**Remote-driven load carrier for rough ground: product brief**

**Who needs it**
- Civil-protection teams, rescue services and works crews who move supplies over mud, rubble and debris without sending a driver.
- Sold from our catalogue, 200 a year.

**The product**
- A four-wheeled, battery-electric ground robot that carries and tows.

**Load**
- 500 kg payload, of which up to 50 kg is loose gear in separate stowage.
- Four standard 600 × 400 mm crates in one layer, loaded from the tail at 650 mm or lower.
- Load retained to at least 600 mm above its floor. The upper guard comes off with hand tools.
- Lashing points for 50 mm straps.
- 50 mm tow ball to ISO 1103, with 3.9 kN of rearward pull.

**Size and mass**
- Within 2.4 m long, 1.7 m wide and 1.7 m high.
- Ground clearance at least 200 mm.
- Turns round within a 2.8 m circle.
- 550 kg empty.

**Driving**
- 10 km/h on the level.
- Climbs and holds a 30% slope with full payload.
- 20 km on firm, level ground with full payload.
- 51.2 V supply, 10 kW continuous.

**Environment**
- IP54. Wire, glass and splinters must not stop it.

**Interfaces**
- Wheel face: five M12 × 1.5 studs on 120 mm, spigot 65 mm, so that users can fit other wheels.

**Control and safety**
- Driven by video over two radio links.
- Stops when the link or the power is lost, and by hand at the vehicle.
- Can be towed when dead.

**Our shop**
- General metalworking, machining, plastics and electronics assembly, with outside foundries, forges, moulders, heat treaters and finishers.

## Design

**What the load and the ground ask**

The parts add up to an estimated 633 kg empty, above the 550 kg asked, so I size everything for that: 1,133 kg loaded, or 11.1 kN. On a 30% slope gravity pulls back with 11.1 kN × 0.287 = 3.19 kN. On wheels of 375 mm radius that is 598 N m a side, and 5% rolling resistance brings it to about 700 N m. On rough ground a stiff vehicle can stand on two diagonal wheels, with 5.55 kN on each.

Four crates make a block of 1,200 × 800 mm. A flat deck over the wheels would have to clear 750 mm, and the loading limit is 650 mm. So the load goes into a well between the wheels. It is 814 mm wide, and 1,230 mm long between the gate's posts and the front rail. Its covers lie 551 mm above the ground, or 561 mm over the screw heads. The hull becomes 820 mm wide, with a wheel 236 mm wide on each side.

Steered wheels are the first alternative. At 30° of lock such a wheel reaches 290 mm inboard of its centre. Beside this hull the vehicle would grow to about 1.64 m, need jointed drive shafts, and still not turn on the spot. Skid steering does, within a circle of about 2.5 m, and pays in torque. With wheels 910 mm apart lengthwise and 1,144 mm across, each must push along its plane with 0.62 of its friction force. At a friction of 0.6 that makes 0.62 × 0.6 × 5.55 kN × 0.375 m = 780 N m a side. This sets the drive.

Pneumatic tyres lose to wire and glass. Filling four tyres of this size with solid polyurethane would add roughly 50 kg each. I take welded steel wheels with 24 chevron cleats. They can't go flat, but they ride hard and mark paving. There is no suspension either; what the jolts at 10 km/h do to hull, load and electronics is to be tested.

**Getting 800 N m to whichever wheel has grip**

With one motor per wheel, a diagonal stance would ask a whole side's torque of a single motor, so all four would have to be full size. Two motors, each chained to both wheels of its side, do the same work.

Each motor gives 0.09 N m/A × 150 A = 13.5 N m. A 35:1 planetary reducer and sprockets of 13 and 26 teeth make 70:1. At 85% efficiency that is 803 N m a side, and 1,607 N m at 300 A. At 5,000 rpm the wheels turn at 71 rpm, which is 10.1 km/h. The reducer delivers about 415 N m against its rated 450.

If one wheel takes everything, its chain pulls 803 N m / 0.105 m = 7.6 kN, and 15.2 kN at the peak. A 16B chain breaks at 60 kN, and the reducer's shaft is rated for 18 kN across it. The chains are sealed, because the bay is awkward to oil.

Motor, reducer and brake are 351 mm long together. The reducers' mounting faces are only 324 mm apart, so the drives can't share an axis. One lies ahead of the battery and the other behind it, as the same parts turned half round. Each cradle slides in slots to tension the short chain; an idler on two jack bolts tensions the long one.

A spring-applied brake of 20 N m sits on each motor. Holding the slope needs 598 / 70 = 8.5 N m. A locking pull handle releases both brakes for towing and opens the stop circuit, so the robot can't be driven with them held off.

**Keeping the wheel's moment out of thin sheet**

At 200 a year, laser-cut, folded and welded plate needs no press tools and lets the hull's sides serve as frame, skin and well wall. The sides are 3 mm S355. A diagonal wheel that skids sideways puts 5.55 kN × 171 mm + 3.33 kN × 375 mm = 2.2 kN m into its mounting, too much for that sheet alone. So each bearing housing bolts to a 12 mm doubler at the side, and its inner end sits in a ring on an inner girder, 124 mm further in. The couple is then about 18 kN at each. Two cross beams tie the girders to belly and sides.

The axle is 42CrMo4 on two 30210 taper roller bearings. At the 47 mm relief beside the hub's taper it sees 2.14 kN m, or 210 MPa in bending before any notch effect. This bending reverses as the wheel turns, and the relief's corner has a radius of only 1 mm, so the fatigue life there must still be worked out. The hub carries the requested stud face. It is ductile iron, as is the housing: both are thick round pieces with flanges, and casting saves cutting them from large bar.

In the wheel, a 3 mm disc alone would be soft beside that hub. An 8 mm centre, a collar and a spun cone close a box behind it. I estimate 215 MPa there in a skid turn on two wheels. The cone is S355, which is harder to spin than S235 but gives 355 / 215 = 1.65 to yield, where S235 would leave 1.09. The welds gain no fatigue life from it, so the wheel must be tested, with many such turns.

**Under the floor**

Two screwed covers close the bay. Ribs of 30 mm square tube carry the cargo, and a cap over each rib's end leads its load to a screw in the floor frame. If all 4.9 kN lies on the rear cover, its single rib takes half: 2,450 N × 752 mm / 8 gives 157 MPa.

The 51.2 V, 100 Ah battery sits low between the axles. Both controllers lie on an aluminium plate in the tail, and two aluminium wedges lead their heat to the belly. A filter fan and an outlet filter change the bay's air. Power and signal cables run on hooks along both sides, outboard of the chains, and each motor's leads cross the far chain on a sheet bridge.

Stop buttons, the charging socket's contact and the brake release's contact lie in one loop, which feeds the main contactor and both brakes. The control board's outputs switch them off when the link is lost. The right stop button hangs on a plate under the deck's edge. Its lead runs down the hull's side in a square tube, which shields it between the wheels, then crosses ahead of the battery and joins the loop in the left switch box. There it passes bare over both long chains, 35 mm above the nearer one, so it must be tied taut to the cable hooks on both sides: a chain that crushes it could short its cores and leave the button dead.

Above the deck, a tube railing plugs onto welded feet and is held by ten M8 clamp bolts. A wire basket on the sloping nose takes loose gear, and slotted strips along the deck's edges take straps.

**Putting it together**

The hull is welded in a jig. The inner rings go in after the sides, on a dummy housing bolted to the doubler, so that both seats line up. After painting, the axle units, shimmed on the bench, go in from outside. Drives come down through the hatch as units, and their four mounting screws are reached from above with the chains on. The electrics, battery and covers follow, then railing, basket, gate and wheels. Service uses the same hatches.

**Where it stands against the brief**

- Payload: covers met at rest, at 157 MPa against a yield of 355; covers under jolts, hull and wheels to be tested.
- Crates, loading height, retention height: met, at 1,230 × 814 mm, 570 mm over the open gate's posts, and 674 mm. The crates have 7 mm a side. The strength of railing and gate against a sliding load is to be tested.
- Removable guard: met, ten bolts. The gate latches onto the railing, so it must come off too, by its two hinge screws. Lashing: the slots, 102 mm long, take 50 mm straps; the pull that their 3 mm strips bear is to be worked out and tested.
- Loose gear, 50 kg: basket to be tested.
- Size: met, about 2.13 × 1.51 × 1.52 m. Clearance: met, 230 mm. Turning circle: met, 2.5 m.
- Mass: missed, an estimated 633 kg against 550. I ask the buyer whether 633 kg will do; if not, 83 kg must come out, and a lighter hull and wheels have to be worked out.
- Speed: met, 10.1 km/h. Slope: met, 700 of 803 N m to climb and 8.5 of 20 N m to hold.
- Turning on the spot leaves only 3% at the rated torque. Soft soil asks an estimated 1,260 N m, which the motors give only briefly. Whether that lasts for a full turn is to be tested; if not, larger motors are needed.
- Tow ball: fitted. Pull of 3.9 kN: within the motors' peak at full payload, but not shown to last. With 0.56 kN of rolling resistance it takes 4.46 kN, or 836 N m a side, and 836 / 803 × 150 A = 156 A of the motors' 300 A peak. At their rated 150 A, 4.28 kN less 0.56 kN leaves 3.7 kN. The brief sets no duration, so I ask the buyer for one; how long the motors hold 156 A is to be tested. Empty, at a friction of 0.6, the wheels slip at 0.6 × 6.21 kN = 3.7 kN: missed, unless the buyer allows about 30 kg of ballast. Tail plate to be tested.
- Range: 0.56 kN × 20 km = 3.1 kWh, or 4.0 kWh at 77% efficiency, from a 5.1 kWh battery. To be tested.
- Supply: 51.2 V met. 10 kW continuous to be tested: it takes 200 A, which empties the battery in half an hour, and I estimate that one charge warms the bay by 25 K.
- IP54: to be tested. Glass and splinters: met, no tyres. Wire that winds round the hubs: to be tested. Wheel face: met, five M12 × 1.5 studs on 120 mm and a 65 mm spigot.
- Video and two links: fitted, but both links share one antenna, whose failure cuts both. A second one with its own lead must be added.
- Stopping and dead towing: provided, to be tested. There is a button on each side and one at the tail. With only the left and the tail one, a person on the right would have to go round the robot to stop it; the third costs a lead across the hull.
- Volume: 200 a year suits these processes; not costed.

One more weak spot: with a worn chain the idler may load its mounts with 11.8 kN, and I estimate 270 MPa in the belly there, which yields at 355. That too is to be tested.

The model that follows has no lighter hull or wheels, and no second antenna. Next, and all before its release:

1. Get the buyer's answers on the pull and on mass, since a lighter hull and wheels would need tests of their own.
2. Add the antenna, work out what is still open, and run all the tests named above.

design.py (build123d, millimetres) builds the pieces and their assembly, and ends with product, the parts list, where each made piece names the folder of its shop programs. Its other words: bodies: what moves as one, the first standing still; joins: how the copies of a body hold; joints: a tree, each at 0 in the pose drawn; stops: copies that meet at the end of a range; couples: gears, screws, belts and cables; rolls: how it runs on the floor; cables: drawn only; order: each copy with the way it comes from, and how far; show: about six seconds of the product at work; along: threaded on before the wire is fixed; carries: the load of its use; yearly: how many are made in a year; spec: the ratings, loads, sizes and flows of such a product; drives: what moves each axis; tools: tool points with their payload. Part 1 of 4:

FILE: design.py
"""Four-wheeled skid-steer logistics robot. X points to the nose, Y to the left; u is the distance from the centre plane."""

import math

from build123d import *


def sin(degrees):
    return math.sin(math.radians(degrees))


def cos(degrees):
    return math.cos(math.radians(degrees))


def tan(degrees):
    return math.tan(math.radians(degrees))


# ---- Wheels
WHEELBASE = 910
AXLE_Z = 375
RING_R, RING_INNER_R, WHEEL_T, RING_T = 350, 300, 3, 4
DISC_U, WHEEL_W = 454, 236
SEGMENTS, GUSSETS, CLEATS = 3, 6, 24
CLEAT_SEAT, CLEAT_NOTCH = 342, 13  # a seat's height over the axis, and where it ends beside the cleat's middle
CLEAT_H, CLEAT_T, CLEAT_ANGLE, CLEAT_APEX = 30, 3, 30, 52  # each chevron is two lengths of angle
GUSSET_ROOT, GUSSET_TIP = (237, 277), (300, 322)
STUDS, STUD_PCD, SPIGOT_D = 5, 120, 65  # a car's wheel face, 5 x 120 with M12 x 1.5 studs
# Behind the disc, a centre, a collar and a cone close a box: a skid turn on two diagonal wheels puts 215 MPa in it
CENTRE_D, CENTRE_T, WHEEL_COLLAR = 204, 8, (194, 4)
CONE_R, CONE_FLAT_R, CONE_HOLE_R, CONE_DEPTH = 338, 102, 89, 32
HUB_FACE_U = DISC_U - CENTRE_T
WHEEL_TURN = (318.5, 56.5)

# ---- Hull
PLATE_T, BELLY_T, SHEET_T, THIN_T, TAIL_T, PLATE_BEND_R = 3, 4, 3, 2, 5, 8  # thicknesses
HULL_U = 410
INNER_U = HULL_U - PLATE_T
TAIL_X, BULKHEAD_X, WELL_X, FOREPEAK_X, BOW_X = -830, -375, 430, 935, 1142
CHINE_Z, KEEL_Z, DEADRISE, KEEL_R, CHIN_ANGLE = 255, 233, 3.5, 20, 10
WELD_LAND = 3  # by which one plate stands past the next, for the fillet
WELD_NUT_HOLE, WELD_NUT_PILOT = {8: 10.5, 12: 14.8}, {8: 0.9, 12: 1.4}  # DIN 929, by thread: the hole that takes the nut's pilot, and the pilot's height
EDGE_BREAK = 0.25  # cut edges that a hand meets are brushed, on pieces too large for the tumbler
DRAINS, DRAIN_BOSS = ((-30, 248), (30, 248)), (22, 12)  # low in the tail plate
DECK_Z, DECK_U, DECK_KNEE_X, DECK_FALL, DECK_BEND_R = 840, 690, -555, 24, 6
DECK_STEP = (495, 660)
CORNER_X, CORNER_ANGLE = -584, 30
CORNER_U = DECK_U - (CORNER_X - TAIL_X) * tan(CORNER_ANGLE)
STRIP = [(-589, 817), (480, 817), (480, 868, 5), (433, 915, 15), (-409, 915, 30), (-589, 851)]
SLOT_Z, SLOT_PITCH, LONG_SLOT_X, LONG_SLOT, SHORT_SLOT = 886, 255, -374, (102, 32), (52, 15)
STRIP_HOLES, STRIP_HOLE_D = [(-493, 860), (-301, 902), (-45, 902), (220, 902), (315, 902)], 14
BRACKET_FOOT_Z = 558
NOSE_TOP, NOSE_ANGLE, NOSE_L = (525, 862), 33, 615
LIP_ANGLE, LIP_L, LIP_U, LIP_LAND = 12, 170, 470, 1
NOSE_HOLES_S, NOSE_HOLES_U, LIP_HOLE = 24, (490, 565, 640), (100, 470)
LUG_S, LUG_T, LUG_U = 48, 10, 755
NOSE_CHAIN_U, CORNER_CHAIN_S = 280, 520
DECK_TABS_X, DECK_TAB = [-465 + k * 307 for k in range(4)], 30  # tabs and slots locate the plates for welding
NOSE_TAB_S, NOSE_TAB, LIP_TAB_S, LIP_TAB, BRACKET_TAB_U, TAB_PLAY = 305, 80, 70, 60, 540, 0.4

# ---- Floor of the cargo well
FLOOR_Z, FLOOR_T = 540, 4
HATCH_U, REAR_HATCH, MAIN_HATCH = 362, (-795, BULKHEAD_X - 30), (BULKHEAD_X + 30, 395)
COVER_LAP, COVER_SCREW_OUT = 28, 14
GASKET_T, GASKET_FITTED, LIMITER_D, MAT_T = 6, 4, 13, 10  # a steel ring round each screw limits the squeeze
COVER_Z = FLOOR_Z + FLOOR_T + GASKET_FITTED
RIB_U, MAIN_BAYS = HATCH_U - 5, 4  # ribs under the covers, with a mat in each bay over the motors
BAY = (MAIN_HATCH[1] - MAIN_HATCH[0]) / MAIN_BAYS
REAR_RIBS_X, MAIN_RIBS_X = [sum(REAR_HATCH) / 2], [MAIN_HATCH[0] + k * BAY for k in range(1, MAIN_BAYS)]
RIB_CAP = (50, 80, 5)  # on the cover, it carries a rib's end load out to the screw
PULL, PULL_RIM, PULL_U, REAR_PULL_X, MAIN_PULL_X = (110, 70, 28), 5, 285, REAR_RIBS_X[0] - BAY / 2, MAIN_RIBS_X[1] - BAY / 2

# ---- Rails and mast
TUBE, THIN_TUBE = 30, 20
RAIL_TOP_Z, MID_RAIL_Z, LOW_RAIL_Z = 1225, 1060, 750
RAIL_UNDER_Z = RAIL_TOP_Z - TUBE
FOOT_H, TAIL_FOOT_Z, CLAMP_UP, CLAMP_BOLT_L = 100, 810, 30, 12  # the railing is plugged on welded feet, and clamped by bolts above the seams
SPIGOT_L, SPIGOT_IN, SPIGOT_PLAY = 110, 35, 1
SIDE_POSTS_X = (-535, -45)
RAIL_U = DECK_U - TUBE / 2
FRONT_RAIL_X, TAIL_RAIL_X = WELL_X + TUBE / 2, TAIL_X + TUBE / 2
TAIL_POSTS_U = (INNER_U + TUBE / 2, CORNER_U - TUBE / 2)
THIN_POST_U, GATE_POST_U, GATE_GAP, PLUG_HEAD = 646, 355, 6, 4
MAST_AT, MAST_D, MAST_TOP_Z, ANTENNA_TOP_Z, ANTENNA_SOCKET = (484, -396), 22, 1330, 1522, 18
MAST_WALL, MAST_FOOT_Z = 4, 740  # its foot goes through the deck and is welded along the hull's side
GATE_RAIL_U = INNER_U - GATE_GAP - 2 * PLUG_HEAD

# ---- Tailgate and hitch
GATE_Z, GATE_WAIST_U, GATE_SHOULDER_Z, GATE_TOP_Z = 548, 440, 785, 932
PIVOT, HINGE_U, HINGE_T, KNUCKLE_T, KNUCKLE_R = (-850, 520), 360, 10, 8, 17
KNUCKLE_U = HINGE_U - 1 - KNUCKLE_T
GATE_RIB, GATE_HEEL = 44, 60  # each knuckle runs up the gate's outer face as a rib, and its heel stops the open gate
LATCH_Z, LATCH_U, LATCH_OUT, LATCH_TRAVEL, STAPLE_T = 830, 400, 16, 25, 8
HITCH_Z, HITCH_BOLTS, HITCH_T = 395, 90, 10  # two-bolt flange for a ball of ISO 1103
EYE_U, EYE_Z, EYE_T = 220, 340, 15

# ---- Basket
ANGLE, ANGLE_T = 45, 3
BASKET_U, BASKET_X, BASKET_TOP_Z, BASKET_RISE, BASKET_START = 674, 1040, 1043, 25, 5
UPRIGHT_X, UPRIGHT_U, FOOT_BAR_W = 1016, 220, 50
BASKET_BOLTS_S, BASKET_BOLT_U = (200, 440), 648
MESH_PITCH, WIRE_D, WIRE_STEP, MESH_Z0, MESH_X0 = 50, 2, 1.8, 590, 660

# ---- Axle units on taper roller bearings 30210, 50 m6 on the axle and 90 N7 in the housing
BEARING_BORE, BEARING_OD, BEARING_T, CONE_W, CUP_W = 50, 90, 21.75, 20, 17
OUTER_CONE_U, INNER_CONE_U, END_PLAY = 398, 266, 0.05
OUTER_CUP_U, INNER_CUP_U = OUTER_CONE_U - BEARING_T, INNER_CONE_U + BEARING_T + END_PLAY
HOUSING_U, HOUSING_D, HOUSING_PLAY, BARREL_D, HOUSING_BORE, CUP_SEAT_D = 256, 104, 0.06, 98, 82, 89.97
HOUSING_FLANGE_D, HOUSING_FLANGE_T, HOUSING_BOLTS, HOUSING_PCD, DOUBLER_D, DOUBLER_FLATS, DOUBLER_T = 165, 9, 6, 140, 172, 148, 12
CORD_D, REBATE_D = 4, 115  # the hole in the hull's side is the groove of an O-ring, which it squeezes by a quarter
NIPPLE_U, NIPPLE_LEAN = 345, 30  # each grease nipple leans aft, toward a hatch
AXLE_U, AXLE_END_U, SEAT_U = 178, 478, 195
SEAT_D, SPROCKET_SEAT_D, WAIST_D, COLLAR_D = 50.02, 49.98, 49, 60
TAPER_U, TAPER_END_U, TAPER_D, TAPER = 412, 452, 48, 0.1  # taper 1:10
LOCK_THREAD, NUT_THREAD, RELIEF_W = (45, 1.5), (30, 2), 4
SEAL_U, SEAL_W, SLEEVE_L = 401, 8, 12  # the inboard seal runs on a sleeve, with its lip outward, so that surplus grease leaves there
HUB_U, HUB_BOSS_D, HUB_FLANGE_D, HUB_FLANGE_T, HUB_FLOOR_U, HUB_END_U, HUB_RECESS_D = 414, 86, 150, 12, 454, 480, 59
STUD_SEAT_D = 13
SPROCKET_KEY, SPROCKET_KEY_U, SPROCKET_KEY_R, KEY_TURNS = (14, 9, 56), 225, 19.5, (0, 180)  # DIN 6885
HUB_KEY, HUB_KEY_U, HUB_KEY_R = (12, 8, 32), 432, 18.5  # DIN 6885
KEY_PLAY = 0.3
STAKE_GROOVE = (5, 3, 10)  # wide, deep and long: the axle nut's collar is staked into it
AXLE_NUT_FLATS, AXLE_NUT_H = 41, 22
AXLE_NUT_FLANGE = (55, 4, 7)  # across, and high at its rim and at the flats: it spans the mouth of the hub's taper
SHIM = (BEARING_BORE, 62, 0.6)  # DIN 988: chosen on the bench for the end play, with the locknut tight on a dummy sprocket
SPACER_U = INNER_CONE_U + CONE_W + SHIM[2]
SPACER_L = OUTER_CONE_U - CONE_W - SPACER_U

# ---- Ladder in the hull: two girders hold the inboard ends of the axle housings, and two cross beams carry the girders
GIRDER_U, GIRDER_T, GIRDER_LOW_Z, GIRDER_RING, GIRDER_WINDOW = 269, 4, 330, 75, (90, 130)
BEAM_X, BEAM_TOP_Z, SUPPORT_D, SUPPORT_T = 578, 318, 136, 8
SUPPORT_BORE = HOUSING_D + 0.3  # each ring is welded after the hull's sides, on a dummy housing bolted to its doubler; retaining compound fills the play
BAY_U = GIRDER_U + GIRDER_T

# ---- Drives with sealed roller chain 16B-1 of ISO 606
PITCH, ROLLER_D, TOOTH_W, LINK_H = 25.4, 15.88, 16.2, 21
CHAIN_PIN = (8.28, 39.7)  # riveted, and longer by the O-rings. Each chain is closed by a rivet link: a clip link has no room beside the girder, the guide and the other chain
DRIVE_TEETH, AXLE_TEETH, IDLER_TEETH, LINKS, ROWS_U, ROW_EDGE = 13, 26, 10, (36, 76), (203, 245), 9
SPROCKET_U, SPROCKET_END_U = ROWS_U[0] - ROW_EDGE, ROWS_U[1] + ROW_EDGE
REDUCTION = 35
CRADLE_U, CRADLE_T, CRADLE_HALF, CRADLE_TOP, CRADLE_BEND_R = 170, 8, 80, 82, 12
FOOT_BOLTS, TOP_BOLTS, SLOT_EDGE = (84, 118), (45, 292), 21  # x from the slots' middle, and u; all four are driven from above
CRADLE_SLOT, SLOT_SHIFT = 13, 3.5  # the drive slides 3 toward the near axle, and 10 away from it for 2% of wear in the short chain
SEAT_BAR, BRIDGE_T, CRADLE_WINDOW = 25, 4, (80, 60)  # the window shows both chains on the twin sprocket
REDUCER_U = CRADLE_U - CRADLE_T
REDUCER_L, REDUCER_FACE, REDUCER_PILOT, REDUCER_PCD, SHAFT_D, TWIN_U = 155, 142, 130, 165, 40, 186
MOTOR_U, MOTOR_L, MOTOR_PCD, MOTOR_SHAFT_D, MOTOR_SHAFT_L = REDUCER_U - REDUCER_L, 148, 165, 22.23, 45
FAN, FAN_HOLES, FAN_AT = (120, 25), 52.5, (92, -80)  # on each motor: above its axis, and behind its face
BRAKE_U, BRAKE_L, BRAKE_PCD = MOTOR_U - MOTOR_L, 48, 112
LEVER_Y, LEVER_Z, RELEASE_TRAVEL = 76, -28.5, 12  # the pivot of the brake's release lever, and the travel of its cable
# Two jack bolts raise the idler. With the cradle's bolts slack this tensions both chains; the lift takes up more than a pair of links
IDLER_X, IDLER_SHAFT_D, GUIDE_T, GUIDE_W, GUIDE_H, GUIDE_SLOT, GUIDE_HEAD = 180, 20, 15, 44, 190, (30, 160), (54, 18)
GUIDES_U = (2 * ROWS_U[1] - GIRDER_U - GUIDE_T, BAY_U)
GUIDE_FOOT, GUIDE_RIB_H, GUIDE_RIB_END, GUIDE_RIB_PLAY = (76, 20), 30, 10, 0.6  # a rib at each end of the guides' feet passes through the girder to the hull's side
SHAFT_OVER = 3  # by which the idler's shaft stands out of each guide
STAY_Z, STAY_PCD, STAY_X, STAY_INNER, STAY_EDGE = 395, 108, 72, (54, 422), 18

# ---- Battery and electrics
BEARER, BEARER_HOLES_U = (25, 8, 400), 110
TRAY_BEARERS_X, BOX_BEARERS_X, SPREADER_BEARERS_X = (-100, 100), (-545, -435), (-777, -627)
BATTERY, PAD_T, TRAY_T, TRAY_U, TRAY_LIP = (264, 420, 225), 6, 2, 214, 32
GUARD_FLANGE, STRAP_X, STRAP_W, STRAP_T, STRAP_SCREW_U, STRAP_PAD_U = 48, 95, 30, 4, 240, 175
SPREADER, SPREADER_X = (180, 600, 8), -702
WEDGE_U, WEDGE_L = (150, 296), 120  # under each controller, between spreader and belly
CONTROLLER_U, CONTROLLER_HOLES, CONTROLLER_POSTS = 235, (78, 50), (56, 28, 0, -28, -56)
CONTACTOR_AT, CONVERTER_AT, FUSE_AT, BUSBARS_X, FOOT_HOLES, BUSBAR_HOLES = (-705, 114), (-705, -114), (-700, 0), (-735, -772), 42, 68
BOX, BOX_X, BOX_WALL, BOX_FLOOR, MOUNT_H = (160, 300, 85), -490, 4, 6, 20
GLANDS, GLAND_PITCH, FIRST_GLAND, GLAND_H = 13, 21, -123, 58
BOARD, BOARD_Y, BOARD_HOLES, STANDOFF_H = (110, 190, 1.6), -38, (48, 88), 15
PLUG_X, RADIO_PLUG, RADIO_Y, RADIO_HALF = -30, (20, 68), 98, 38
SMALL_UNIT, LARGE_UNIT, FILTER_UNIT, UNIT_FLANGE_T = (60, 46, 38), (76, 62, 56), (204, 186, 170), 4  # flange, screw square, hole
CAMERA_U, CAMERA_Z, REAR_CAMERA_AT, FILTER_AT = 70, 360, (-120, 485), (590, 640)
TAIL_STOP_AT, LEAD_BUSH_X = (487, 668), -795
HOOKS_X, HOOK_Z, HOOK_W, HOOK_REACH, HOOK_UP = (-560, -360, -130, 130, 360, 600, 840), 490, 20, 112, 20
LEAD_BRIDGE_X, LEAD_BRIDGE_W, LEAD_BRIDGE_REACH = 258, 128, 185  # carries the other side's motor leads over the long chain
POWER_Z, SIGNAL_Z = 506, 495  # the two layers of cables along the sides

# ---- Switch box under the left edge of the deck, above the wheels, and the duct that leads down from it
SWITCH_BOX_HALF, SWITCH_BOX_Z, SWITCH_FACE_U, SWITCH_Z = 180, 715, DECK_U - 4, 768
STOP_X, RELEASE_X, ISOLATOR_X, CHARGER_X = -142, -72, 0, 100
DUCT_HALF, DUCT_DEEP, DUCT_Z, DUCT_PORT = 52, 60, 478, (100, 32)
# The right stop button hangs at the tip of the deck's bracket; its lead comes down the hull's side in a guard, and enters below it
STOP_PLATE_U, STOP_PLATE_HALF, STOP_LEAD_AT, LEAD_GUARD_Z = DECK_U - 10, 35, (60, 480), (500, 745)


# ---- Places that follow from the sizes

def belly_z(u):
    """Inside of the belly."""
    return KEEL_Z + BELLY_T + KEEL_R - KEEL_R / cos(DEADRISE) + abs(u) * tan(DEADRISE)


def wing_z(x, below=0):
    """Top of the deck's falling wings, or a face so far below it."""
    r = DECK_BEND_R + SHEET_T - below
    return DECK_Z - SHEET_T - DECK_BEND_R + r * cos(DECK_FALL) - (DECK_KNEE_X - r * sin(DECK_FALL) - x) * tan(DECK_FALL)


def nose_z(x, above=0):
    """Top of the nose plate, or a plane so far above it."""
    return NOSE_TOP[1] + above / cos(NOSE_ANGLE) - (x - NOSE_TOP[0]) * tan(NOSE_ANGLE)


def nose_x(z, above=0):
    return NOSE_TOP[0] + (nose_z(NOSE_TOP[0], above) - z) / tan(NOSE_ANGLE)


def basket_z(x):
    """Upper edge of the basket's side."""
    return BASKET_TOP_Z - (BASKET_X - x) * tan(BASKET_RISE)


NOSE = Plane((NOSE_TOP[0], 0, NOSE_TOP[1]), (cos(NOSE_ANGLE), 0, -sin(NOSE_ANGLE)), (sin(NOSE_ANGLE), 0, cos(NOSE_ANGLE)))
NOSE_KNEE = NOSE.from_local_coords((NOSE_L + PLATE_BEND_R * tan(LIP_ANGLE / 2), 0, -PLATE_T))


def lip_z(x):
    """Underside of the nose's lower lip."""
    return NOSE_KNEE.Z - (x - NOSE_KNEE.X) * tan(NOSE_ANGLE + LIP_ANGLE)


def pitch_r(teeth):
    return PITCH / 2 / sin(180 / teeth)


def chain_stretches(wheels):
    """For each sprocket (x, y, teeth) in clockwise order: the way of the run that reaches it, that run in pitches, and the pitches that lie on it.
    An idler outside the loop has negative teeth."""
    runs = []
    for (x0, y0, before), (x, y, teeth) in zip(wheels[-1:] + wheels[:-1], wheels):
        apart, step = math.hypot(x - x0, y - y0), pitch_r(teeth) - pitch_r(before)
        runs.append((math.degrees(math.atan2(y - y0, x - x0) + math.asin(step / apart)), math.sqrt(apart ** 2 - step ** 2) / PITCH))
    return [(way, run, math.copysign(1, teeth) * (way - leaving) % 360 * abs(teeth) / 360) for (way, run), (leaving, _), (*_, teeth) in zip(runs, runs[1:] + runs[:1], wheels)]


def taut(wheels, links, slack, tight):
    """The setting, between a slack and a tight one, at which a chain of so many links lies on its sprockets."""
    for _ in range(30):
        middle = (slack + tight) / 2
        slack, tight = (middle, tight) if sum(run + wrap for _, run, wrap in chain_stretches(wheels(middle))) < links else (slack, middle)
    return middle


def short_loop(drive_x):
    return [(-WHEELBASE / 2, 0, AXLE_TEETH), (drive_x, 0, DRIVE_TEETH)]


def long_loop(idler_up):
    return [(WHEELBASE / 2, 0, AXLE_TEETH), (IDLER_X, idler_up, -IDLER_TEETH), (DRIVE_X, 0, DRIVE_TEETH)]


DRIVE_X = taut(short_loop, LINKS[0], -300, 0)
IDLER_UP = taut(long_loop, LINKS[1], -100, 30)
LOOPS = [short_loop(DRIVE_X), long_loop(IDLER_UP)]


def chain_lay(row):
    """Pins of the short (0) or long (1) chain, and the angle of a tooth gap on each of its sprockets."""
    stretches = chain_stretches(LOOPS[row])
    s = (stretches[0][1] + (stretches[0][0] + 90 - WHEEL_TURN[row]) * AXLE_TEETH / 360) % 1
    polar = lambda r, a: Vector(r * cos(a), r * sin(a))
    pins, gaps = [], []
    for (x, y, teeth), (way, run, wrap) in zip(LOOPS[row], stretches):
        s -= run
        gaps.append(way + 90 - s % 1 * 360 / teeth)
        while s < wrap:
            pins.append(Vector(x, y) + polar(pitch_r(teeth), way + 90 - max(s, 0) * 360 / teeth) + polar(min(s, 0) * PITCH, way))
            s += 1
        s -= wrap
    return pins, gaps


SLOTS_X = DRIVE_X + SLOT_SHIFT
SEAT_Z = belly_z(FOOT_BOLTS[1] + SEAT_BAR / 2) + SEAT_BAR
BRIDGE_Z = AXLE_Z + CRADLE_TOP + CRADLE_BEND_R - BRIDGE_T
LEVER_ARM = POWER_Z - AXLE_Z - LEVER_Y
BED_Z = belly_z(BEARER[2] / 2) + BEARER[1]
BATTERY_Z = BED_Z + TRAY_T + PAD_T
BATTERY_TOP_Z = BATTERY_Z + BATTERY[2]
STRAP_Z = BATTERY_TOP_Z + GASKET_FITTED
SPREADER_Z = BED_Z + SPREADER[2]
BOX_Z = BED_Z + MOUNT_H
BOARD_Z = BOX_Z + BOX_FLOOR + STANDOFF_H
GLANDS_Y = [FIRST_GLAND + k * GLAND_PITCH for k in range(GLANDS)]
BOTH = (-1, 1)  # right, left
GUIDE_RIBS_X = [IDLER_X + s * (GUIDE_FOOT[0] + GIRDER_T) / 2 for s in BOTH]


# ---- Modelling helpers

ABOVE = (Align.CENTER, Align.CENTER, Align.MIN)


def outline(points, mode=Mode.ADD):
    """A polygon in the open sketch; a third number rounds that corner."""
    if sum(a[0] * b[1] - a[1] * b[0] for a, b in zip(points, [*points[1:], points[0]])) < 0:
        points = points[::-1]
    face = Face(Wire.make_polygon([(p[0], p[1], 0) for p in points]))
    for p in points:
        if len(p) > 2:
            face = face.fillet_2d(p[2], [face.vertices().sort_by_distance((p[0], p[1], 0))[0]])
    add(face, mode=mode)


def mirrored(half):
    """The whole of an outline that is symmetric about x = 0."""
    return [*half, *[(-p[0], *p[1:]) for p in half[::-1] if p[0]]]


def holes(d, points):
    with Locations(*points):
        Circle(d / 2, mode=Mode.SUBTRACT)


def slots(length, width, points, turn=0):
    with Locations(*points):
        SlotOverall(length, width, rotation=turn, mode=Mode.SUBTRACT)


def windows(x, y, points):
    with Locations(*points):
        Rectangle(x, y, mode=Mode.SUBTRACT)


def on_circle(d, count, first=0):
    return [(d / 2 * cos(first + 360 * k / count), d / 2 * sin(first + 360 * k / count)) for k in range(count)]


def corners(x, y, at=(0, 0)):
    return [(at[0] + i * x, at[1] + j * y) for i in BOTH for j in BOTH]


def rounds(d, low, high, points=((0, 0),), mode=Mode.ADD):
    """Upright cylinders in the open part."""
    with Locations(*[(x, y, low) for x, y in points]):
        Cylinder(d / 2, high - low, align=ABOVE, mode=mode)


def bores(d, low, high, points=((0, 0),)):
    rounds(d, low, high, points, Mode.SUBTRACT)


def block(x, y, z, mode=Mode.ADD):
    with Locations((sum(x) / 2, sum(y) / 2, sum(z) / 2)):
        Box(x[1] - x[0], y[1] - y[0], z[1] - z[0], mode=mode)


def rod(d, start, end, mode=Mode.ADD):
    way = Vector(end) - Vector(start)
    add(Solid.make_cylinder(d / 2, way.length, Plane(start, z_dir=way)), mode=mode)


def section(profile):
    """Half section (radius, z) of a round piece."""
    with BuildSketch(Plane.XZ) as half:
        outline(profile)
    return half.sketch


def fold(a, b, angle, t, r):
    """Adds a bend along the edge a to b of the open sheet, which lies left of it, and gives the flange's plane: x outward, y from a to b."""
    a, b, up = Vector(*a), Vector(*b), Vector(0, 0, 1)
    along = (b - a).normalized()
    arm = up * (t + r if angle > 0 else -r)
    turn = Axis((0, 0, 0), -along)
    add(Solid.revolve(Face(Wire.make_polygon([a, b, b + up * t, a + up * t])), abs(angle), Axis(a + arm, -along if angle > 0 else along)))
    return Plane(a + arm - arm.rotate(turn, angle), along.cross(up).rotate(turn, angle), up.rotate(turn, angle))


def break_edges(plate, t, open_holes=False, faces=None):
    """Chamfers the outline, slots and windows of the open plate, on both sides or on the faces given, and its round holes where nothing fills them."""
    faces = faces or [face for face in plate.faces().filter_by(GeomType.PLANE) if face.area > t * face.outer_wire().length]
    folds = [edge for face in plate.faces().filter_by(GeomType.CYLINDER) for edge in face.edges().filter_by(GeomType.LINE)]
    chamfer([edge for face in faces for edge in face.edges() if (open_holes or not edge.is_closed) and edge not in folds], EDGE_BREAK)


# ---- Wheels

def cleat_seats():
    with PolarLocations(0, CLEATS, 180 / CLEATS):
        outline([(CLEAT_SEAT, -CLEAT_NOTCH), (CLEAT_SEAT, -80), (RING_R + 5, -80), (RING_R + 5, -CLEAT_NOTCH)], Mode.SUBTRACT)


def hub_holes():
    holes(SPIGOT_D + 0.5, [(0, 0)])
    holes(12.5, on_circle(STUD_PCD, STUDS))


def make_wheel_disc(brushed=True):
    with BuildPart() as disc:
        with BuildSketch():
            Circle(RING_R)
            cleat_seats()
            hub_holes()
        extrude(amount=WHEEL_T)
        if brushed:
            break_edges(disc, WHEEL_T)
    return disc.part


def make_wheel_centre():
    with BuildPart() as centre:
        with BuildSketch():
            Circle(CENTRE_D / 2)
            hub_holes()
        extrude(amount=CENTRE_T)
    return centre.part


CONE_INSIDE = [(CONE_HOLE_R, THIN_T), (CONE_FLAT_R, THIN_T), (CONE_R, THIN_T + CONE_DEPTH)]
CONE_ANGLE = math.degrees(math.atan2(CONE_DEPTH, CONE_R - CONE_FLAT_R))


def make_wheel_cone():
    """Its flat lies on the collar, and its rim behind the cleats' seats."""
    outside = [(CONE_HOLE_R, 0), (CONE_FLAT_R + THIN_T * tan(CONE_ANGLE / 2), 0), (CONE_R + THIN_T * sin(CONE_ANGLE), THIN_T + CONE_DEPTH - THIN_T * cos(CONE_ANGLE))]
    with BuildPart() as cone:
        with BuildSketch(Plane.XZ) as wall:
            outline(outside + CONE_INSIDE[::-1])
            ends = wall.vertices().sort_by(Axis.X)
            chamfer(ends[:2] + ends[-2:], EDGE_BREAK)
        revolve(axis=Axis.Z)
    return cone.part


def make_ring_segment(brushed=True):
    half = 180 / SEGMENTS
    with BuildPart() as segment:
        with BuildSketch():
            Circle(RING_R)
            Circle(RING_INNER_R, mode=Mode.SUBTRACT)
            cleat_seats()
            outline([(0, 0), *[(3 * RING_R * cos(a), 3 * RING_R * sin(a)) for a in (-half, half)]], Mode.INTERSECT)
        extrude(amount=RING_T)
        if brushed:
            break_edges(segment, RING_T)
    return segment.part


def make_wheel_gusset():
    span, middle = WHEEL_W - WHEEL_T - RING_T, WHEEL_W / 2 - WHEEL_T
    seat = [(RING_INNER_R, middle + s * RING_T) for s in BOTH]  # under the middle ring
    with BuildPart() as gusset:
        with BuildSketch():
            outline([(GUSSET_ROOT[0], 0), (GUSSET_ROOT[1], 0), *seat, (GUSSET_TIP[1], span), (GUSSET_TIP[0], span)])
        extrude(amount=RING_T)
    return gusset.part


# ---- Hull

def unit_screws(unit, at=(0, 0)):
    return corners(unit[1] / 2, unit[1] / 2, at)


STAY_HOLES = [(x, STAY_Z + z) for x, z in on_circle(STAY_PCD, 4)]


def make_right_side(brushed=True, stop_lead=True):
    under, front = DECK_Z - SHEET_T, BOW_X + WELD_LAND
    with BuildPart() as side:
        with BuildSketch():
            outline([(TAIL_X + TAIL_T, CHINE_Z), (FOREPEAK_X, CHINE_Z, 50), (front, CHINE_Z + (front - FOREPEAK_X) * tan(CHIN_ANGLE), 15), (front, lip_z(front)),
                     (NOSE_KNEE.X, NOSE_KNEE.Z, PLATE_BEND_R + 2), (nose_x(under, -PLATE_T), under),
                     (DECK_KNEE_X - DECK_BEND_R * tan(DECK_FALL / 2), under, DECK_BEND_R + 2), (TAIL_X + TAIL_T, wing_z(TAIL_X + TAIL_T, SHEET_T))])
            for back, angle, length in ((NOSE_L - NOSE_TAB_S, NOSE_ANGLE, NOSE_TAB), (-LIP_TAB_S, NOSE_ANGLE + LIP_ANGLE, LIP_TAB)):
                with Locations(Location((NOSE_KNEE.X - back * cos(angle), NOSE_KNEE.Z + back * sin(angle)), -angle)):
                    Rectangle(length, 2 * PLATE_T)
            for x in (-WHEELBASE / 2, WHEELBASE / 2):
                holes(REBATE_D, [(x, AXLE_Z)])
                holes(13.5, [(x + a, AXLE_Z + b) for a, b in on_circle(HOUSING_PCD, HOUSING_BOLTS)])
            holes(10.5, STAY_HOLES)
            holes(FILTER_UNIT[2], [FILTER_AT])  # for the cooling air, behind the front wheel
            holes(4, unit_screws(FILTER_UNIT, FILTER_AT))
            if stop_lead:
                holes(MAST_D - 2 * MAST_WALL, [STOP_LEAD_AT])
        extrude(amount=PLATE_T)
        if brushed:
            break_edges(side, PLATE_T)
    return side.part


def make_left_side(brushed=True):
    """With ports for the duct and for the lead of the tail's stop button"""
    with BuildPart() as side:
        add(make_right_side(brushed=False, stop_lead=False))
        with BuildSketch(), Locations((0, (POWER_Z + SIGNAL_Z) / 2)):
            RectangleRounded(*DUCT_PORT, 4)
        extrude(amount=PLATE_T, mode=Mode.SUBTRACT)
        bores(MAST_D - 2 * MAST_WALL, 0, PLATE_T, [(LEAD_BUSH_X, SIGNAL_Z)])
        if brushed:
            break_edges(side, PLATE_T)
    return side.part


BELLY_L = FOREPEAK_X - TAIL_X - TAIL_T


def make_belly():
    half = (INNER_U - (BELLY_T + KEEL_R) * sin(DEADRISE)) / cos(DEADRISE)
    with BuildPart() as belly:
        with BuildSketch():
            outline([(-half, 0), (0, 0), (0, BELLY_L), (-half, BELLY_L)])
        extrude(amount=BELLY_T)
        with BuildSketch(fold((0, 0), (0, BELLY_L), 2 * DEADRISE, BELLY_T, KEEL_R)):
            Rectangle(half, BELLY_L, align=Align.MIN)
        extrude(amount=BELLY_T)
    return belly.part


CHIN_X, CHIN_Z = FOREPEAK_X + SHEET_T + PLATE_T * sin(CHIN_ANGLE), CHINE_Z + WELD_LAND
CHIN_L = (BOW_X - CHIN_X - (PLATE_T + PLATE_BEND_R) * (1 - sin(CHIN_ANGLE))) / cos(CHIN_ANGLE)
BOW_Z = CHIN_Z + CHIN_L * sin(CHIN_ANGLE) + (PLATE_T + PLATE_BEND_R) * cos(CHIN_ANGLE)
CHIN_AT = Plane((CHIN_X, 0, CHIN_Z), (cos(CHIN_ANGLE), 0, sin(CHIN_ANGLE)), (-sin(CHIN_ANGLE), 0, cos(CHIN_ANGLE)))


def make_chin():
    with BuildPart() as chin:
        with BuildSketch():
            Rectangle(CHIN_L, 2 * INNER_U, align=(Align.MIN, Align.CENTER))
        extrude(amount=PLATE_T)
        with BuildSketch(fold((CHIN_L, -INNER_U), (CHIN_L, INNER_U), 90 - CHIN_ANGLE, PLATE_T, PLATE_BEND_R)):
            Rectangle(lip_z(BOW_X) - BOW_Z, 2 * INNER_U, align=Align.MIN)
            for at in [(CAMERA_Z - BOW_Z, INNER_U + s * CAMERA_U) for s in BOTH]:  # camera ports
                holes(SMALL_UNIT[2], [at])
                holes(4, unit_screws(SMALL_UNIT, at))
        extrude(amount=PLATE_T)
    return chin.part


BRACKET_TAB_S = (FOREPEAK_X + PLATE_T / 2 * (1 + sin(NOSE_ANGLE)) - NOSE_TOP[0]) / cos(NOSE_ANGLE)


def make_nose_plate(brushed=True):
    with BuildPart() as nose:
        with BuildSketch():
            outline([(0, -DECK_U, 5), (NOSE_L, -DECK_U), (NOSE_L, DECK_U), (0, DECK_U, 5)])
            slots(22, 16, [(NOSE_HOLES_S, s * u) for s in BOTH for u in NOSE_HOLES_U], 90)
            holes(9, [(x, s * BASKET_BOLT_U) for s in BOTH for x in BASKET_BOLTS_S])
            windows(NOSE_TAB + 3, PLATE_T + TAB_PLAY, [(NOSE_TAB_S, s * (HULL_U - PLATE_T / 2)) for s in BOTH])
            windows(2 * PLATE_T + TAB_PLAY, NOSE_TAB + TAB_PLAY, [(BRACKET_TAB_S, s * BRACKET_TAB_U) for s in BOTH])
            with Locations(*[(CORNER_CHAIN_S, s * DECK_U) for s in BOTH]):  # the corner chains hang through these notches
                RectangleRounded(30, 2 * (DECK_U - BASKET_U + 1), 3, mode=Mode.SUBTRACT)
        extrude(amount=PLATE_T)
        with BuildSketch(fold((NOSE_L, -DECK_U), (NOSE_L, DECK_U), -LIP_ANGLE, PLATE_T, PLATE_BEND_R)):
            outline([(0, 0), (LIP_LAND, 0), (LIP_L, DECK_U - LIP_U, 20), (LIP_L, DECK_U + LIP_U, 20), (LIP_LAND, 2 * DECK_U), (0, 2 * DECK_U)])
            windows(LIP_TAB + 4, PLATE_T + TAB_PLAY, [(LIP_TAB_S, DECK_U + s * (HULL_U - PLATE_T / 2)) for s in BOTH])
            with Locations(*[(LIP_HOLE[0], DECK_U + s * LIP_HOLE[1]) for s in BOTH]):
                RectangleRounded(42, 42, 14, mode=Mode.SUBTRACT)
        extrude(amount=PLATE_T)
        if brushed:
            break_edges(nose, PLATE_T)
    return nose.part


def make_tail_plate(brushed=True):
    edge, ear = HULL_U + WELD_LAND, wing_z(TAIL_X + SHEET_T * sin(DECK_FALL), SHEET_T)
    with BuildPart() as tail:
        with BuildSketch():
            outline(mirrored([(0, KEEL_Z - WELD_LAND), (edge, CHINE_Z - 1, 5), (edge + 20, ear - 35, 70), (CORNER_U - 25, ear - 30), (CORNER_U, ear), (INNER_U, ear), (INNER_U, FLOOR_Z + FLOOR_T)]))
            with Locations((TAIL_STOP_AT[0] - 10, TAIL_STOP_AT[1] - 1)):  # a lobe for the stop button, and the rear camera's port
                RectangleRounded(SMALL_UNIT[0] + 40, SMALL_UNIT[0] + 14, 8)
            outline([(HULL_U, TAIL_STOP_AT[1] - 90), (TAIL_STOP_AT[0], TAIL_STOP_AT[1]), (HULL_U, ear)])
            for at in (TAIL_STOP_AT, REAR_CAMERA_AT):
                holes(SMALL_UNIT[2], [at])
                holes(4, unit_screws(SMALL_UNIT, at))
            holes(17.5, [(0, HITCH_Z + s * HITCH_BOLTS / 2) for s in BOTH])
            holes(12.5, DRAINS)
        extrude(amount=TAIL_T)
        if brushed:
            break_edges(tail, TAIL_T)
    return tail.part


def make_hitch_doubler():
    """Behind the tow ball"""
    with BuildPart() as doubler:
        with BuildSketch():
            RectangleRounded(140, 160, 20)
            holes(17.5, [(0, s * HITCH_BOLTS / 2) for s in BOTH])
        extrude(amount=HITCH_T)
    return doubler.part


def make_tow_eye():
    with BuildPart() as eye:
        with BuildSketch():
            outline([(0, -34), (-68, -34, 22), (-40, 90, 10), (0, 90)])
            holes(30, [(-32, 0)])
            holes(15, [(-26, 38), (-22, 66)])
        extrude(amount=EYE_T)
    return eye.part


def make_mid_bulkhead():
    """Carries the floor between the two hatches"""
    with BuildPart() as bulkhead:
        with BuildSketch():
            outline(mirrored([(0, belly_z(0)), (110, belly_z(110)), (110, FLOOR_Z - THIN_TUBE, 25), (INNER_U - THIN_TUBE, FLOOR_Z - THIN_TUBE), (INNER_U - THIN_TUBE, FLOOR_Z)]))
            holes(40, [(0, belly_z(0))])
            with Locations((0, 390)):
                RectangleRounded(140, 200, 30, mode=Mode.SUBTRACT)
        extrude(amount=SHEET_T)
    return bulkhead.part


def make_nose_bulkhead(brushed=True):
    """Closes the belly's V"""
    with BuildPart() as bulkhead:
        with BuildSketch():
            outline(mirrored([(0, KEEL_Z - WELD_LAND), (INNER_U, CHINE_Z), (INNER_U, nose_z(FOREPEAK_X + SHEET_T, -PLATE_T))]))
            with Locations((0, 425)):
                RectangleRounded(710, 240, 40, mode=Mode.SUBTRACT)
            holes(20, [(0, CHIN_Z + PLATE_T + 10)])  # drains the bow
        extrude(amount=SHEET_T)
        if brushed:
            break_edges(bulkhead, SHEET_T)
    return bulkhead.part


def make_cross_beam():
    with BuildPart() as beam:
        with BuildSketch():
            outline(mirrored([(0, belly_z(0)), (INNER_U, belly_z(INNER_U)), (INNER_U, BEAM_TOP_Z)]))
            holes(24, [(0, belly_z(0))])  # lets water through to the drains
        extrude(amount=GIRDER_T)
    return beam.part


def make_girder():
    """Drawn for the right side, and turned half round for the left. Its towers carry the cradle's bridge, the stay, the idler's guide and the lead bridge."""
    axle, foot, ring = WHEELBASE / 2, belly_z(BAY_U), AXLE_Z + GIRDER_RING
    idler_top, leg = foot + GUIDE_SLOT[1] - 10, SLOTS_X + TOP_BOLTS[0] + SLOT_EDGE
    tower = lambda x, half, top: [(x + half, GIRDER_LOW_Z, 6), (x + half, top), (x - half, top), (x - half, GIRDER_LOW_Z, 6)]
    with BuildPart() as girder:
        with BuildSketch():
            outline([(-BEAM_X, foot), (BEAM_X, foot), (BEAM_X, BEAM_TOP_Z), (axle + 55, ring, 60), (axle - 55, ring, 60), (axle - 125, GIRDER_LOW_Z, 60),
                     *tower(LEAD_BRIDGE_X, 10, HOOK_Z), *tower(IDLER_X, GUIDE_W / 2 + 5, idler_top), *tower(STAY_INNER[0], STAY_EDGE + 5, STAY_INNER[1] + STAY_EDGE),
                     (leg, GIRDER_LOW_Z, 15), (leg, BRIDGE_Z), (DRIVE_X - 100, BRIDGE_Z, 60), (-axle - 55, ring, 60), (-BEAM_X, BEAM_TOP_Z)])
            holes(HOUSING_D + 4, [(s * axle, AXLE_Z) for s in BOTH])
            with Locations((SLOTS_X - 15, AXLE_Z)):
                RectangleRounded(*GIRDER_WINDOW, 25, mode=Mode.SUBTRACT)
            with Locations((IDLER_X, idler_top)):
                RectangleRounded(IDLER_SHAFT_D + 2, 2 * (idler_top - foot - GUIDE_SLOT[0]), 5, mode=Mode.SUBTRACT)
            holes(11, [STAY_INNER])
            windows(GIRDER_T + GUIDE_RIB_PLAY, 2 * GUIDE_RIB_H, [(x, foot) for x in GUIDE_RIBS_X])
        extrude(amount=GIRDER_T)
    return girder.part


def make_well_wall():
    with BuildPart() as wall:
        with BuildSketch():
            outline(mirrored([(INNER_U, FLOOR_Z - 10), (INNER_U, DECK_Z - SHEET_T)]))
        extrude(amount=THIN_T)
    return wall.part


def make_deck(brushed=True):
    front = nose_x(DECK_Z, -PLATE_T)
    start = DECK_KNEE_X - (DECK_BEND_R + SHEET_T) * sin(DECK_FALL)
    corner, end = (start - CORNER_X) / cos(DECK_FALL), (start - TAIL_X) / cos(DECK_FALL)
    half = [(WELL_X, INNER_U), (DECK_KNEE_X, INNER_U), (DECK_KNEE_X, DECK_U), (DECK_STEP[0], DECK_U, 12), DECK_STEP, (front, DECK_STEP[1])]
    wing = [(0, DECK_U), (corner, DECK_U), (end, CORNER_U), (end, INNER_U), (0, INNER_U)]
    with BuildPart() as deck:
        with BuildSketch():
            outline([*half, *[(p[0], -p[1], *p[2:]) for p in half[::-1]]])
            with Locations(*[(x, s * DECK_U) for s in BOTH for x in DECK_TABS_X]):
                Rectangle(DECK_TAB, 2 * PLATE_T)
            holes(MAST_D + 0.4, [MAST_AT])
        extrude(amount=SHEET_T)
        for s, a, b in ((1, DECK_U, INNER_U), (-1, -INNER_U, -DECK_U)):
            with BuildSketch(fold((DECK_KNEE_X, a), (DECK_KNEE_X, b), -DECK_FALL, SHEET_T, DECK_BEND_R)):
                outline([(x, a - s * u) for x, u in wing])
            extrude(amount=SHEET_T)
        if brushed:
            break_edges(deck, SHEET_T)
    return deck.part


def make_side_strip(brushed=True):
    with BuildPart() as strip:
        with BuildSketch():
            outline(STRIP)
            slots(*LONG_SLOT, [(LONG_SLOT_X + k * SLOT_PITCH, SLOT_Z) for k in range(4)])
            slots(*SHORT_SLOT, [(k * SLOT_PITCH, SLOT_Z) for k in (-1, 0, 1)])
            holes(STRIP_HOLE_D, STRIP_HOLES)
            windows(DECK_TAB + TAB_PLAY, SHEET_T + TAB_PLAY, [(x, DECK_Z - SHEET_T / 2) for x in DECK_TABS_X])
        extrude(amount=PLATE_T)
        if brushed:
            break_edges(strip, PLATE_T, open_holes=True)
    return strip.part


def make_deck_bracket():
    reach, drop = DECK_U - HULL_U - 10, DECK_Z - SHEET_T - BRACKET_FOOT_Z
    with BuildPart() as bracket:
        with BuildSketch():
            outline([(0, 0), (0, -drop), (20, -drop), (35, -50, 90), (reach, -18), (reach, 0)])
        extrude(amount=PLATE_T)
    return bracket.part


def make_stop_plate():
    """Hangs from the deck at the bracket's tip, and holds the right stop button."""
    at = (0, SWITCH_Z - DECK_Z + SHEET_T)
    low = at[1] - SMALL_UNIT[0] / 2 - 5
    with BuildPart() as plate:
        with BuildSketch():
            outline([(-STOP_PLATE_HALF, 0), (-STOP_PLATE_HALF, low, 8), (STOP_PLATE_HALF, low, 8), (STOP_PLATE_HALF, 0)])
            holes(SMALL_UNIT[2], [at])
            holes(4, unit_screws(SMALL_UNIT, at))
        extrude(amount=PLATE_T)
    return plate.part


def make_nose_bracket():
    reach = BASKET_U - HULL_U - 10
    with BuildPart() as bracket:
        with BuildSketch():
            outline([(0, 0), (0, -170), (20, -170), (reach, -35), (reach, 0)])
            with Locations((BRACKET_TAB_U - HULL_U, 0)):
                Rectangle(NOSE_TAB, 2 * PLATE_T)
        extrude(amount=PLATE_T)
    return bracket.part


def make_nose_lug():
    out = LUG_U - DECK_U
    with BuildPart() as lug:
        with BuildSketch():
            outline([(-50, -PLATE_T), (-50, -22), (out, -34, 14), (out, 12, 14), (0, 12), (0, -PLATE_T)])
        extrude(amount=LUG_T)
    return lug.part


def cover_screws(hatch, ribs):
    """At the corners, at both ends of each rib, and two in each cross edge."""
    first, last, u = hatch[0] - COVER_SCREW_OUT, hatch[1] + COVER_SCREW_OUT, HATCH_U + COVER_SCREW_OUT
    return [(x, s * u) for x in (first, *ribs, last) for s in BOTH] + [(x, s * u / 3) for x in (first, last) for s in BOTH]


REAR_SCREWS, MAIN_SCREWS = cover_screws(REAR_HATCH, REAR_RIBS_X), cover_screws(MAIN_HATCH, MAIN_RIBS_X)

RIB_SCREWS = [(x, s * (HATCH_U + COVER_SCREW_OUT)) for x in REAR_RIBS_X + MAIN_RIBS_X for s in BOTH]
PULLS = [(x, s * PULL_U) for x in (REAR_PULL_X, MAIN_PULL_X) for s in BOTH]


def hatch_shape(hatch, grown, mode=Mode.ADD):
    with Locations((sum(hatch) / 2, 0)):
        RectangleRounded(hatch[1] - hatch[0] + 2 * grown, 2 * (HATCH_U + grown), 12, mode=mode)


def make_floor_frame():
    with BuildPart() as frame:
        with BuildSketch():
            outline([(TAIL_X + TAIL_T, -INNER_U), (WELL_X, -INNER_U), (WELL_X, INNER_U), (TAIL_X + TAIL_T, INNER_U)])
            for hatch in (REAR_HATCH, MAIN_HATCH):
                hatch_shape(hatch, 0, Mode.SUBTRACT)
            holes(WELD_NUT_HOLE[8], REAR_SCREWS + MAIN_SCREWS)
        extrude(amount=FLOOR_T)
    return frame.part


def cover(hatch, screws, t, pulls=()):
    """Without pulls it is the cover's gasket."""
    with BuildPart() as sheet:
        with BuildSketch():
            hatch_shape(hatch, COVER_LAP)
            if pulls:
                with Locations(*pulls):
                    RectangleRounded(PULL[0] + 1, PULL[1] + 1, 10, mode=Mode.SUBTRACT)
            else:
                hatch_shape(hatch, 0, Mode.SUBTRACT)
            holes(9 if pulls else LIMITER_D, screws)
        extrude(amount=t)
    return sheet.part


def make_rear_cover():
    return cover(REAR_HATCH, REAR_SCREWS, SHEET_T, PULLS[:2])


def make_main_cover():
    return cover(MAIN_HATCH, MAIN_SCREWS, SHEET_T, PULLS[2:])


def make_rear_gasket():
    """Closed-cell EPDM sponge, like the main gasket."""
    return cover(REAR_HATCH, REAR_SCREWS, GASKET_T)


def make_main_gasket():
    return cover(MAIN_HATCH, MAIN_SCREWS, GASKET_T)


def make_rib_cap():
    """About its screw; Y points outboard."""
    with BuildPart() as cap:
        with BuildSketch():
            with Locations((0, COVER_LAP - COVER_SCREW_OUT - WELD_LAND - RIB_CAP[1] / 2)):
                RectangleRounded(*RIB_CAP[:2], 12)
            holes(9, [(0, 0)])
        extrude(amount=RIB_CAP[2])
    return cap.part


def make_insulation_mat():
    """Over the motor bay."""
    with BuildPart() as mat:
        with BuildSketch():
            RectangleRounded(BAY - TUBE - 4, 2 * PULL_U - PULL[1] - 10, 12)
        extrude(amount=MAT_T)
    return mat.part


def cable_shelf(reach, width, lip):
    """x = 0 is the hull's side; the lip at its tip turns up or down."""
    root, half = 2 * THIN_T, width / 2
    with BuildPart() as shelf:
        with BuildSketch():
            outline([(root, -half), (reach, -half), (reach, half), (root, half)])
        extrude(amount=THIN_T)
        for a, b, angle in (((root, half), (root, -half), -90), ((reach, -half), (reach, half), lip)):
            with BuildSketch(fold(a, b, angle, THIN_T, THIN_T)):
                outline([(0, 0), (HOOK_UP, 0, 5), (HOOK_UP, width, 5), (0, width)])
            extrude(amount=THIN_T)
    return shelf.part


def make_cable_hook():
    return cable_shelf(HOOK_REACH, HOOK_W, 90)


def make_lead_bridge():
    return cable_shelf(LEAD_BRIDGE_REACH, LEAD_BRIDGE_W, -90)


def open_tray(half, deep, high):
    """A sheet with walls at both ends and along y = deep; its corners are welded shut."""
    x, y, wall, relief = half - 2 * THIN_T, deep - 2 * THIN_T, high - 2 * THIN_T, 2
    lap = relief + THIN_T - TAB_PLAY
    edges = [((x, 0), (x, y - relief)), ((x - relief, y), (relief - x, y)), ((-x, y - relief), (-x, 0))]
    with BuildPart() as tray:
        with BuildSketch():
            outline([p for edge in edges for p in edge])
        extrude(amount=THIN_T)
        for (a, b), before, after in zip(edges, (0, lap, lap), (lap, lap, 0)):
            with BuildSketch(fold(a, b, 90, THIN_T, THIN_T)):
                outline([(0, -before), (wall, -before), (wall, math.dist(a, b) + after), (0, math.dist(a, b) + after)])
            extrude(amount=THIN_T)
    return tray.part


SWITCH_BOX_DEEP = SWITCH_FACE_U - HULL_U
SWITCHES = [(unit, (x, SWITCH_Z - SWITCH_BOX_Z)) for unit, x in ((SMALL_UNIT, STOP_X), (SMALL_UNIT, RELEASE_X), (LARGE_UNIT, ISOLATOR_X), (SMALL_UNIT, CHARGER_X))]


def make_switch_box(brushed=True):
    """The hull's side is its back and the deck its lid; it also props the deck, as the bracket does on the right."""
    with BuildPart() as box:
        add(open_tray(SWITCH_BOX_HALF, SWITCH_BOX_DEEP, DECK_Z - SHEET_T - SWITCH_BOX_Z))
        block((THIN_T - DUCT_HALF, DUCT_HALF - THIN_T), (0, DUCT_DEEP - THIN_T), (0, THIN_T), Mode.SUBTRACT)
        with BuildSketch(Plane.XZ.offset(-SWITCH_BOX_DEEP)):
            for unit, at in SWITCHES:
                with Locations(at):
                    Circle(unit[2] / 2)
                with Locations(*unit_screws(unit, at)):
                    Circle(2)
        extrude(amount=THIN_T, mode=Mode.SUBTRACT)
        if brushed:
            break_edges(box, THIN_T, faces=[box.faces().sort_by(axis)[k] for axis, k in ((Axis.X, 0), (Axis.X, -1), (Axis.Y, -1), (Axis.Z, 0))])  # its outside
    return box.part


def make_cable_duct():
    return open_tray(DUCT_HALF, SWITCH_BOX_Z - DUCT_Z, DUCT_DEEP)


# ---- Sawn lengths: section, length along the axis, mitre at the start and at the end

SQUARE = {"type": "box", "w": TUBE, "h": TUBE, "wall": 1.5, "r": 3}
THIN = {"type": "box", "w": THIN_TUBE, "h": THIN_TUBE, "wall": 1.5, "r": 3}
EQUAL_ANGLE = {"type": "angle", "w": ANGLE, "h": ANGLE, "wall": ANGLE_T}
CLEAT_STOCK = {"type": "angle", "w": CLEAT_H, "h": CLEAT_H, "wall": CLEAT_T}
RAIL_BEND_X = CORNER_X + TUBE / 2 * tan(CORNER_ANGLE / 2)
RAIL_CORNER_U = CORNER_U - TUBE / 2 * tan(45 - CORNER_ANGLE / 2)
BASKET_END = (BASKET_X - NOSE_TOP[0]) / cos(NOSE_ANGLE)
BRACE_X = BASKET_X - (BASKET_TOP_Z - nose_z(BASKET_X, ANGLE_T)) / (tan(BASKET_RISE) + tan(NOSE_ANGLE))
BRACE_L, BRACE_FOOT = (BASKET_X - BRACE_X) / cos(BASKET_RISE), 90 - NOSE_ANGLE - BASKET_RISE
BASKET_POST_U, BASKET_BEAM_Z = BASKET_U - 2 * ANGLE_T, BASKET_TOP_Z - ANGLE_T
BASKET_POST_L = BASKET_TOP_Z - ANGLE_T / cos(BASKET_RISE) - nose_z(BASKET_X, ANGLE_T)
LENGTHS = {
    "side_rail": (SQUARE, WELL_X - RAIL_BEND_X, 0, -CORNER_ANGLE / 2),
    "corner_rail": (SQUARE, (RAIL_BEND_X - TAIL_RAIL_X) / cos(CORNER_ANGLE), CORNER_ANGLE / 2, CORNER_ANGLE / 2 - 45),
    "tail_rail": (SQUARE, RAIL_CORNER_U - INNER_U, 45 - CORNER_ANGLE / 2, 0),
    "cross_rail": (SQUARE, 2 * DECK_U, 0, 0),
    "post": (SQUARE, RAIL_UNDER_Z - DECK_Z, 0, 0),
    "side_post": (SQUARE, RAIL_UNDER_Z - DECK_Z - FOOT_H, 0, 0),
    "front_post": (SQUARE, RAIL_UNDER_Z - DECK_Z - TUBE - FOOT_H, 0, 0),
    "tail_post": (SQUARE, RAIL_UNDER_Z - TAIL_FOOT_Z, 0, 0),
    "thin_post": (THIN, RAIL_UNDER_Z - DECK_Z - TUBE - FOOT_H, 0, 0),
    "post_foot": (SQUARE, FOOT_H, 0, 0),
    "tail_foot": (SQUARE, TAIL_FOOT_Z - wing_z(TAIL_RAIL_X), DECK_FALL, 0),
    "thin_foot": (THIN, FOOT_H, 0, 0),
    "post_spigot": ({"type": "tube", "d": TUBE - 2 * SQUARE["wall"] - SPIGOT_PLAY, "wall": 1.5}, SPIGOT_L, 0, 0),
    "thin_spigot": ({"type": "tube", "d": THIN_TUBE - 2 * THIN["wall"] - SPIGOT_PLAY, "wall": 1.5}, SPIGOT_L, 0, 0),
    "side_bar": (THIN, SIDE_POSTS_X[1] - SIDE_POSTS_X[0] - TUBE, 0, 0),
    "corner_bar": (THIN, (SIDE_POSTS_X[0] - TAIL_RAIL_X - TUBE) / cos(CORNER_ANGLE), -CORNER_ANGLE, -CORNER_ANGLE),
    "tail_bar": (THIN, TAIL_POSTS_U[1] - TAIL_POSTS_U[0] - TUBE, 0, 0),
    "front_bar": (THIN, THIN_POST_U - (TUBE + THIN_TUBE) / 2, 0, 0),
    "gate_rail": (SQUARE, 2 * GATE_RAIL_U, 0, 0),
    "gate_sill": (THIN, 2 * KNUCKLE_U, 0, 0),
    "gate_bar": (THIN, GATE_POST_U - TUBE, 0, 0),
    "mast": ({"type": "tube", "d": MAST_D, "wall": MAST_WALL}, MAST_TOP_Z - MAST_FOOT_Z, 0, 0),
    "left_runner": (EQUAL_ANGLE, BASKET_END - BASKET_START, 0, -NOSE_ANGLE),
    "right_runner": (EQUAL_ANGLE, BASKET_END - BASKET_START, NOSE_ANGLE, 0),
    "left_brace": (EQUAL_ANGLE, BRACE_L, BASKET_RISE, -BRACE_FOOT),
    "right_brace": (EQUAL_ANGLE, BRACE_L, BRACE_FOOT, -BASKET_RISE),
    "left_basket_post": (EQUAL_ANGLE, BASKET_POST_L, NOSE_ANGLE, -BASKET_RISE),
    "right_basket_post": (EQUAL_ANGLE, BASKET_POST_L, BASKET_RISE, -NOSE_ANGLE),
    "basket_beam": (EQUAL_ANGLE, 2 * (BASKET_POST_U - ANGLE), 0, 0),
    "basket_upright": (SQUARE, BASKET_BEAM_Z - ANGLE_T - nose_z(UPRIGHT_X, ANGLE_T), -NOSE_ANGLE, 0),
    "foot_bar": ({"type": "rect", "w": FOOT_BAR_W, "h": ANGLE_T}, 2 * (BASKET_U - ANGLE), 0, 0),
    "cover_rib": (SQUARE, 2 * RIB_U, 0, 0),
    "floor_ledger": (THIN, WELL_X - TAIL_X - TAIL_T, 0, 0),
    "lead_guard": (SQUARE, LEAD_GUARD_Z[1] - LEAD_GUARD_Z[0], 0, 0),
    "left_cleat": (CLEAT_STOCK, WHEEL_W / 2 / cos(CLEAT_ANGLE), CLEAT_ANGLE, CLEAT_ANGLE),
    "right_cleat": (CLEAT_STOCK, WHEEL_W / 2 / cos(CLEAT_ANGLE), -CLEAT_ANGLE, -CLEAT_ANGLE),
    "bearer": ({"type": "rect", "w": BEARER[0], "h": BEARER[1]}, BEARER[2], 0, 0),
    "cradle_seat": ({"type": "rect", "w": SEAT_BAR, "h": SEAT_BAR}, 2 * (FOOT_BOLTS[0] + SEAT_BAR / 2), 0, 0),
    "idler_shaft": ({"type": "round", "d": IDLER_SHAFT_D}, GUIDES_U[1] - GUIDES_U[0] + GUIDE_T + 2 * SHAFT_OVER, 0, 0),
    "wheel_collar": ({"type": "tube", "d": WHEEL_COLLAR[0], "wall": WHEEL_COLLAR[1]}, CONE_DEPTH - CENTRE_T, 0, 0),
    "bearing_spacer": ({"type": "tube", "d": 57, "wall": 3}, SPACER_L, 0, 0),
}


def sawn(name):
    """A length of stock along Z, with its mitres leaning along X."""
    stock, length, start, end = LENGTHS[name]
    with BuildPart() as bar:
        with BuildSketch(Plane.XY.offset(-ANGLE)):
            if stock["type"] == "box":
                RectangleRounded(stock["w"], stock["h"], stock["r"])
                RectangleRounded(stock["w"] - 2 * stock["wall"], stock["h"] - 2 * stock["wall"], stock["r"] - stock["wall"], mode=Mode.SUBTRACT)
            elif stock["type"] == "angle":
                outline([(0, 0), (stock["w"], 0), (stock["w"], stock["wall"]), (stock["wall"], stock["wall"]), (stock["wall"], stock["h"]), (0, stock["h"])])
            elif stock["type"] == "tube":
                Circle(stock["d"] / 2)
                Circle(stock["d"] / 2 - stock["wall"], mode=Mode.SUBTRACT)
            elif stock["type"] == "round":
                Circle(stock["d"] / 2)
            else:
                Rectangle(stock["w"], stock["h"])
        extrude(amount=length + 2 * ANGLE)
        split(bisect_by=Plane((0, 0, 0), z_dir=(-sin(start), 0, cos(start))), keep=Keep.TOP)
        split(bisect_by=Plane((0, 0, length), z_dir=(-sin(end), 0, cos(end))), keep=Keep.BOTTOM)
    return bar.part


def make_side_rail():
    return sawn("side_rail")


def make_corner_rail():
    return sawn("corner_rail")


def make_tail_rail():
    return sawn("tail_rail")


def make_cross_rail():
    return sawn("cross_rail")


def make_post():
    return sawn("post")


def clamped_post(name):
    """With a hole for its clamp bolt's weld nut."""
    with BuildPart() as post:
        add(sawn(name))
        rod(WELD_NUT_HOLE[8], (0, 0, CLAMP_UP), (TUBE, 0, CLAMP_UP), Mode.SUBTRACT)
    return post.part


def make_side_post():
    return clamped_post("side_post")


def make_front_post():
    return sawn("front_post")


def make_tail_post():
    return clamped_post("tail_post")
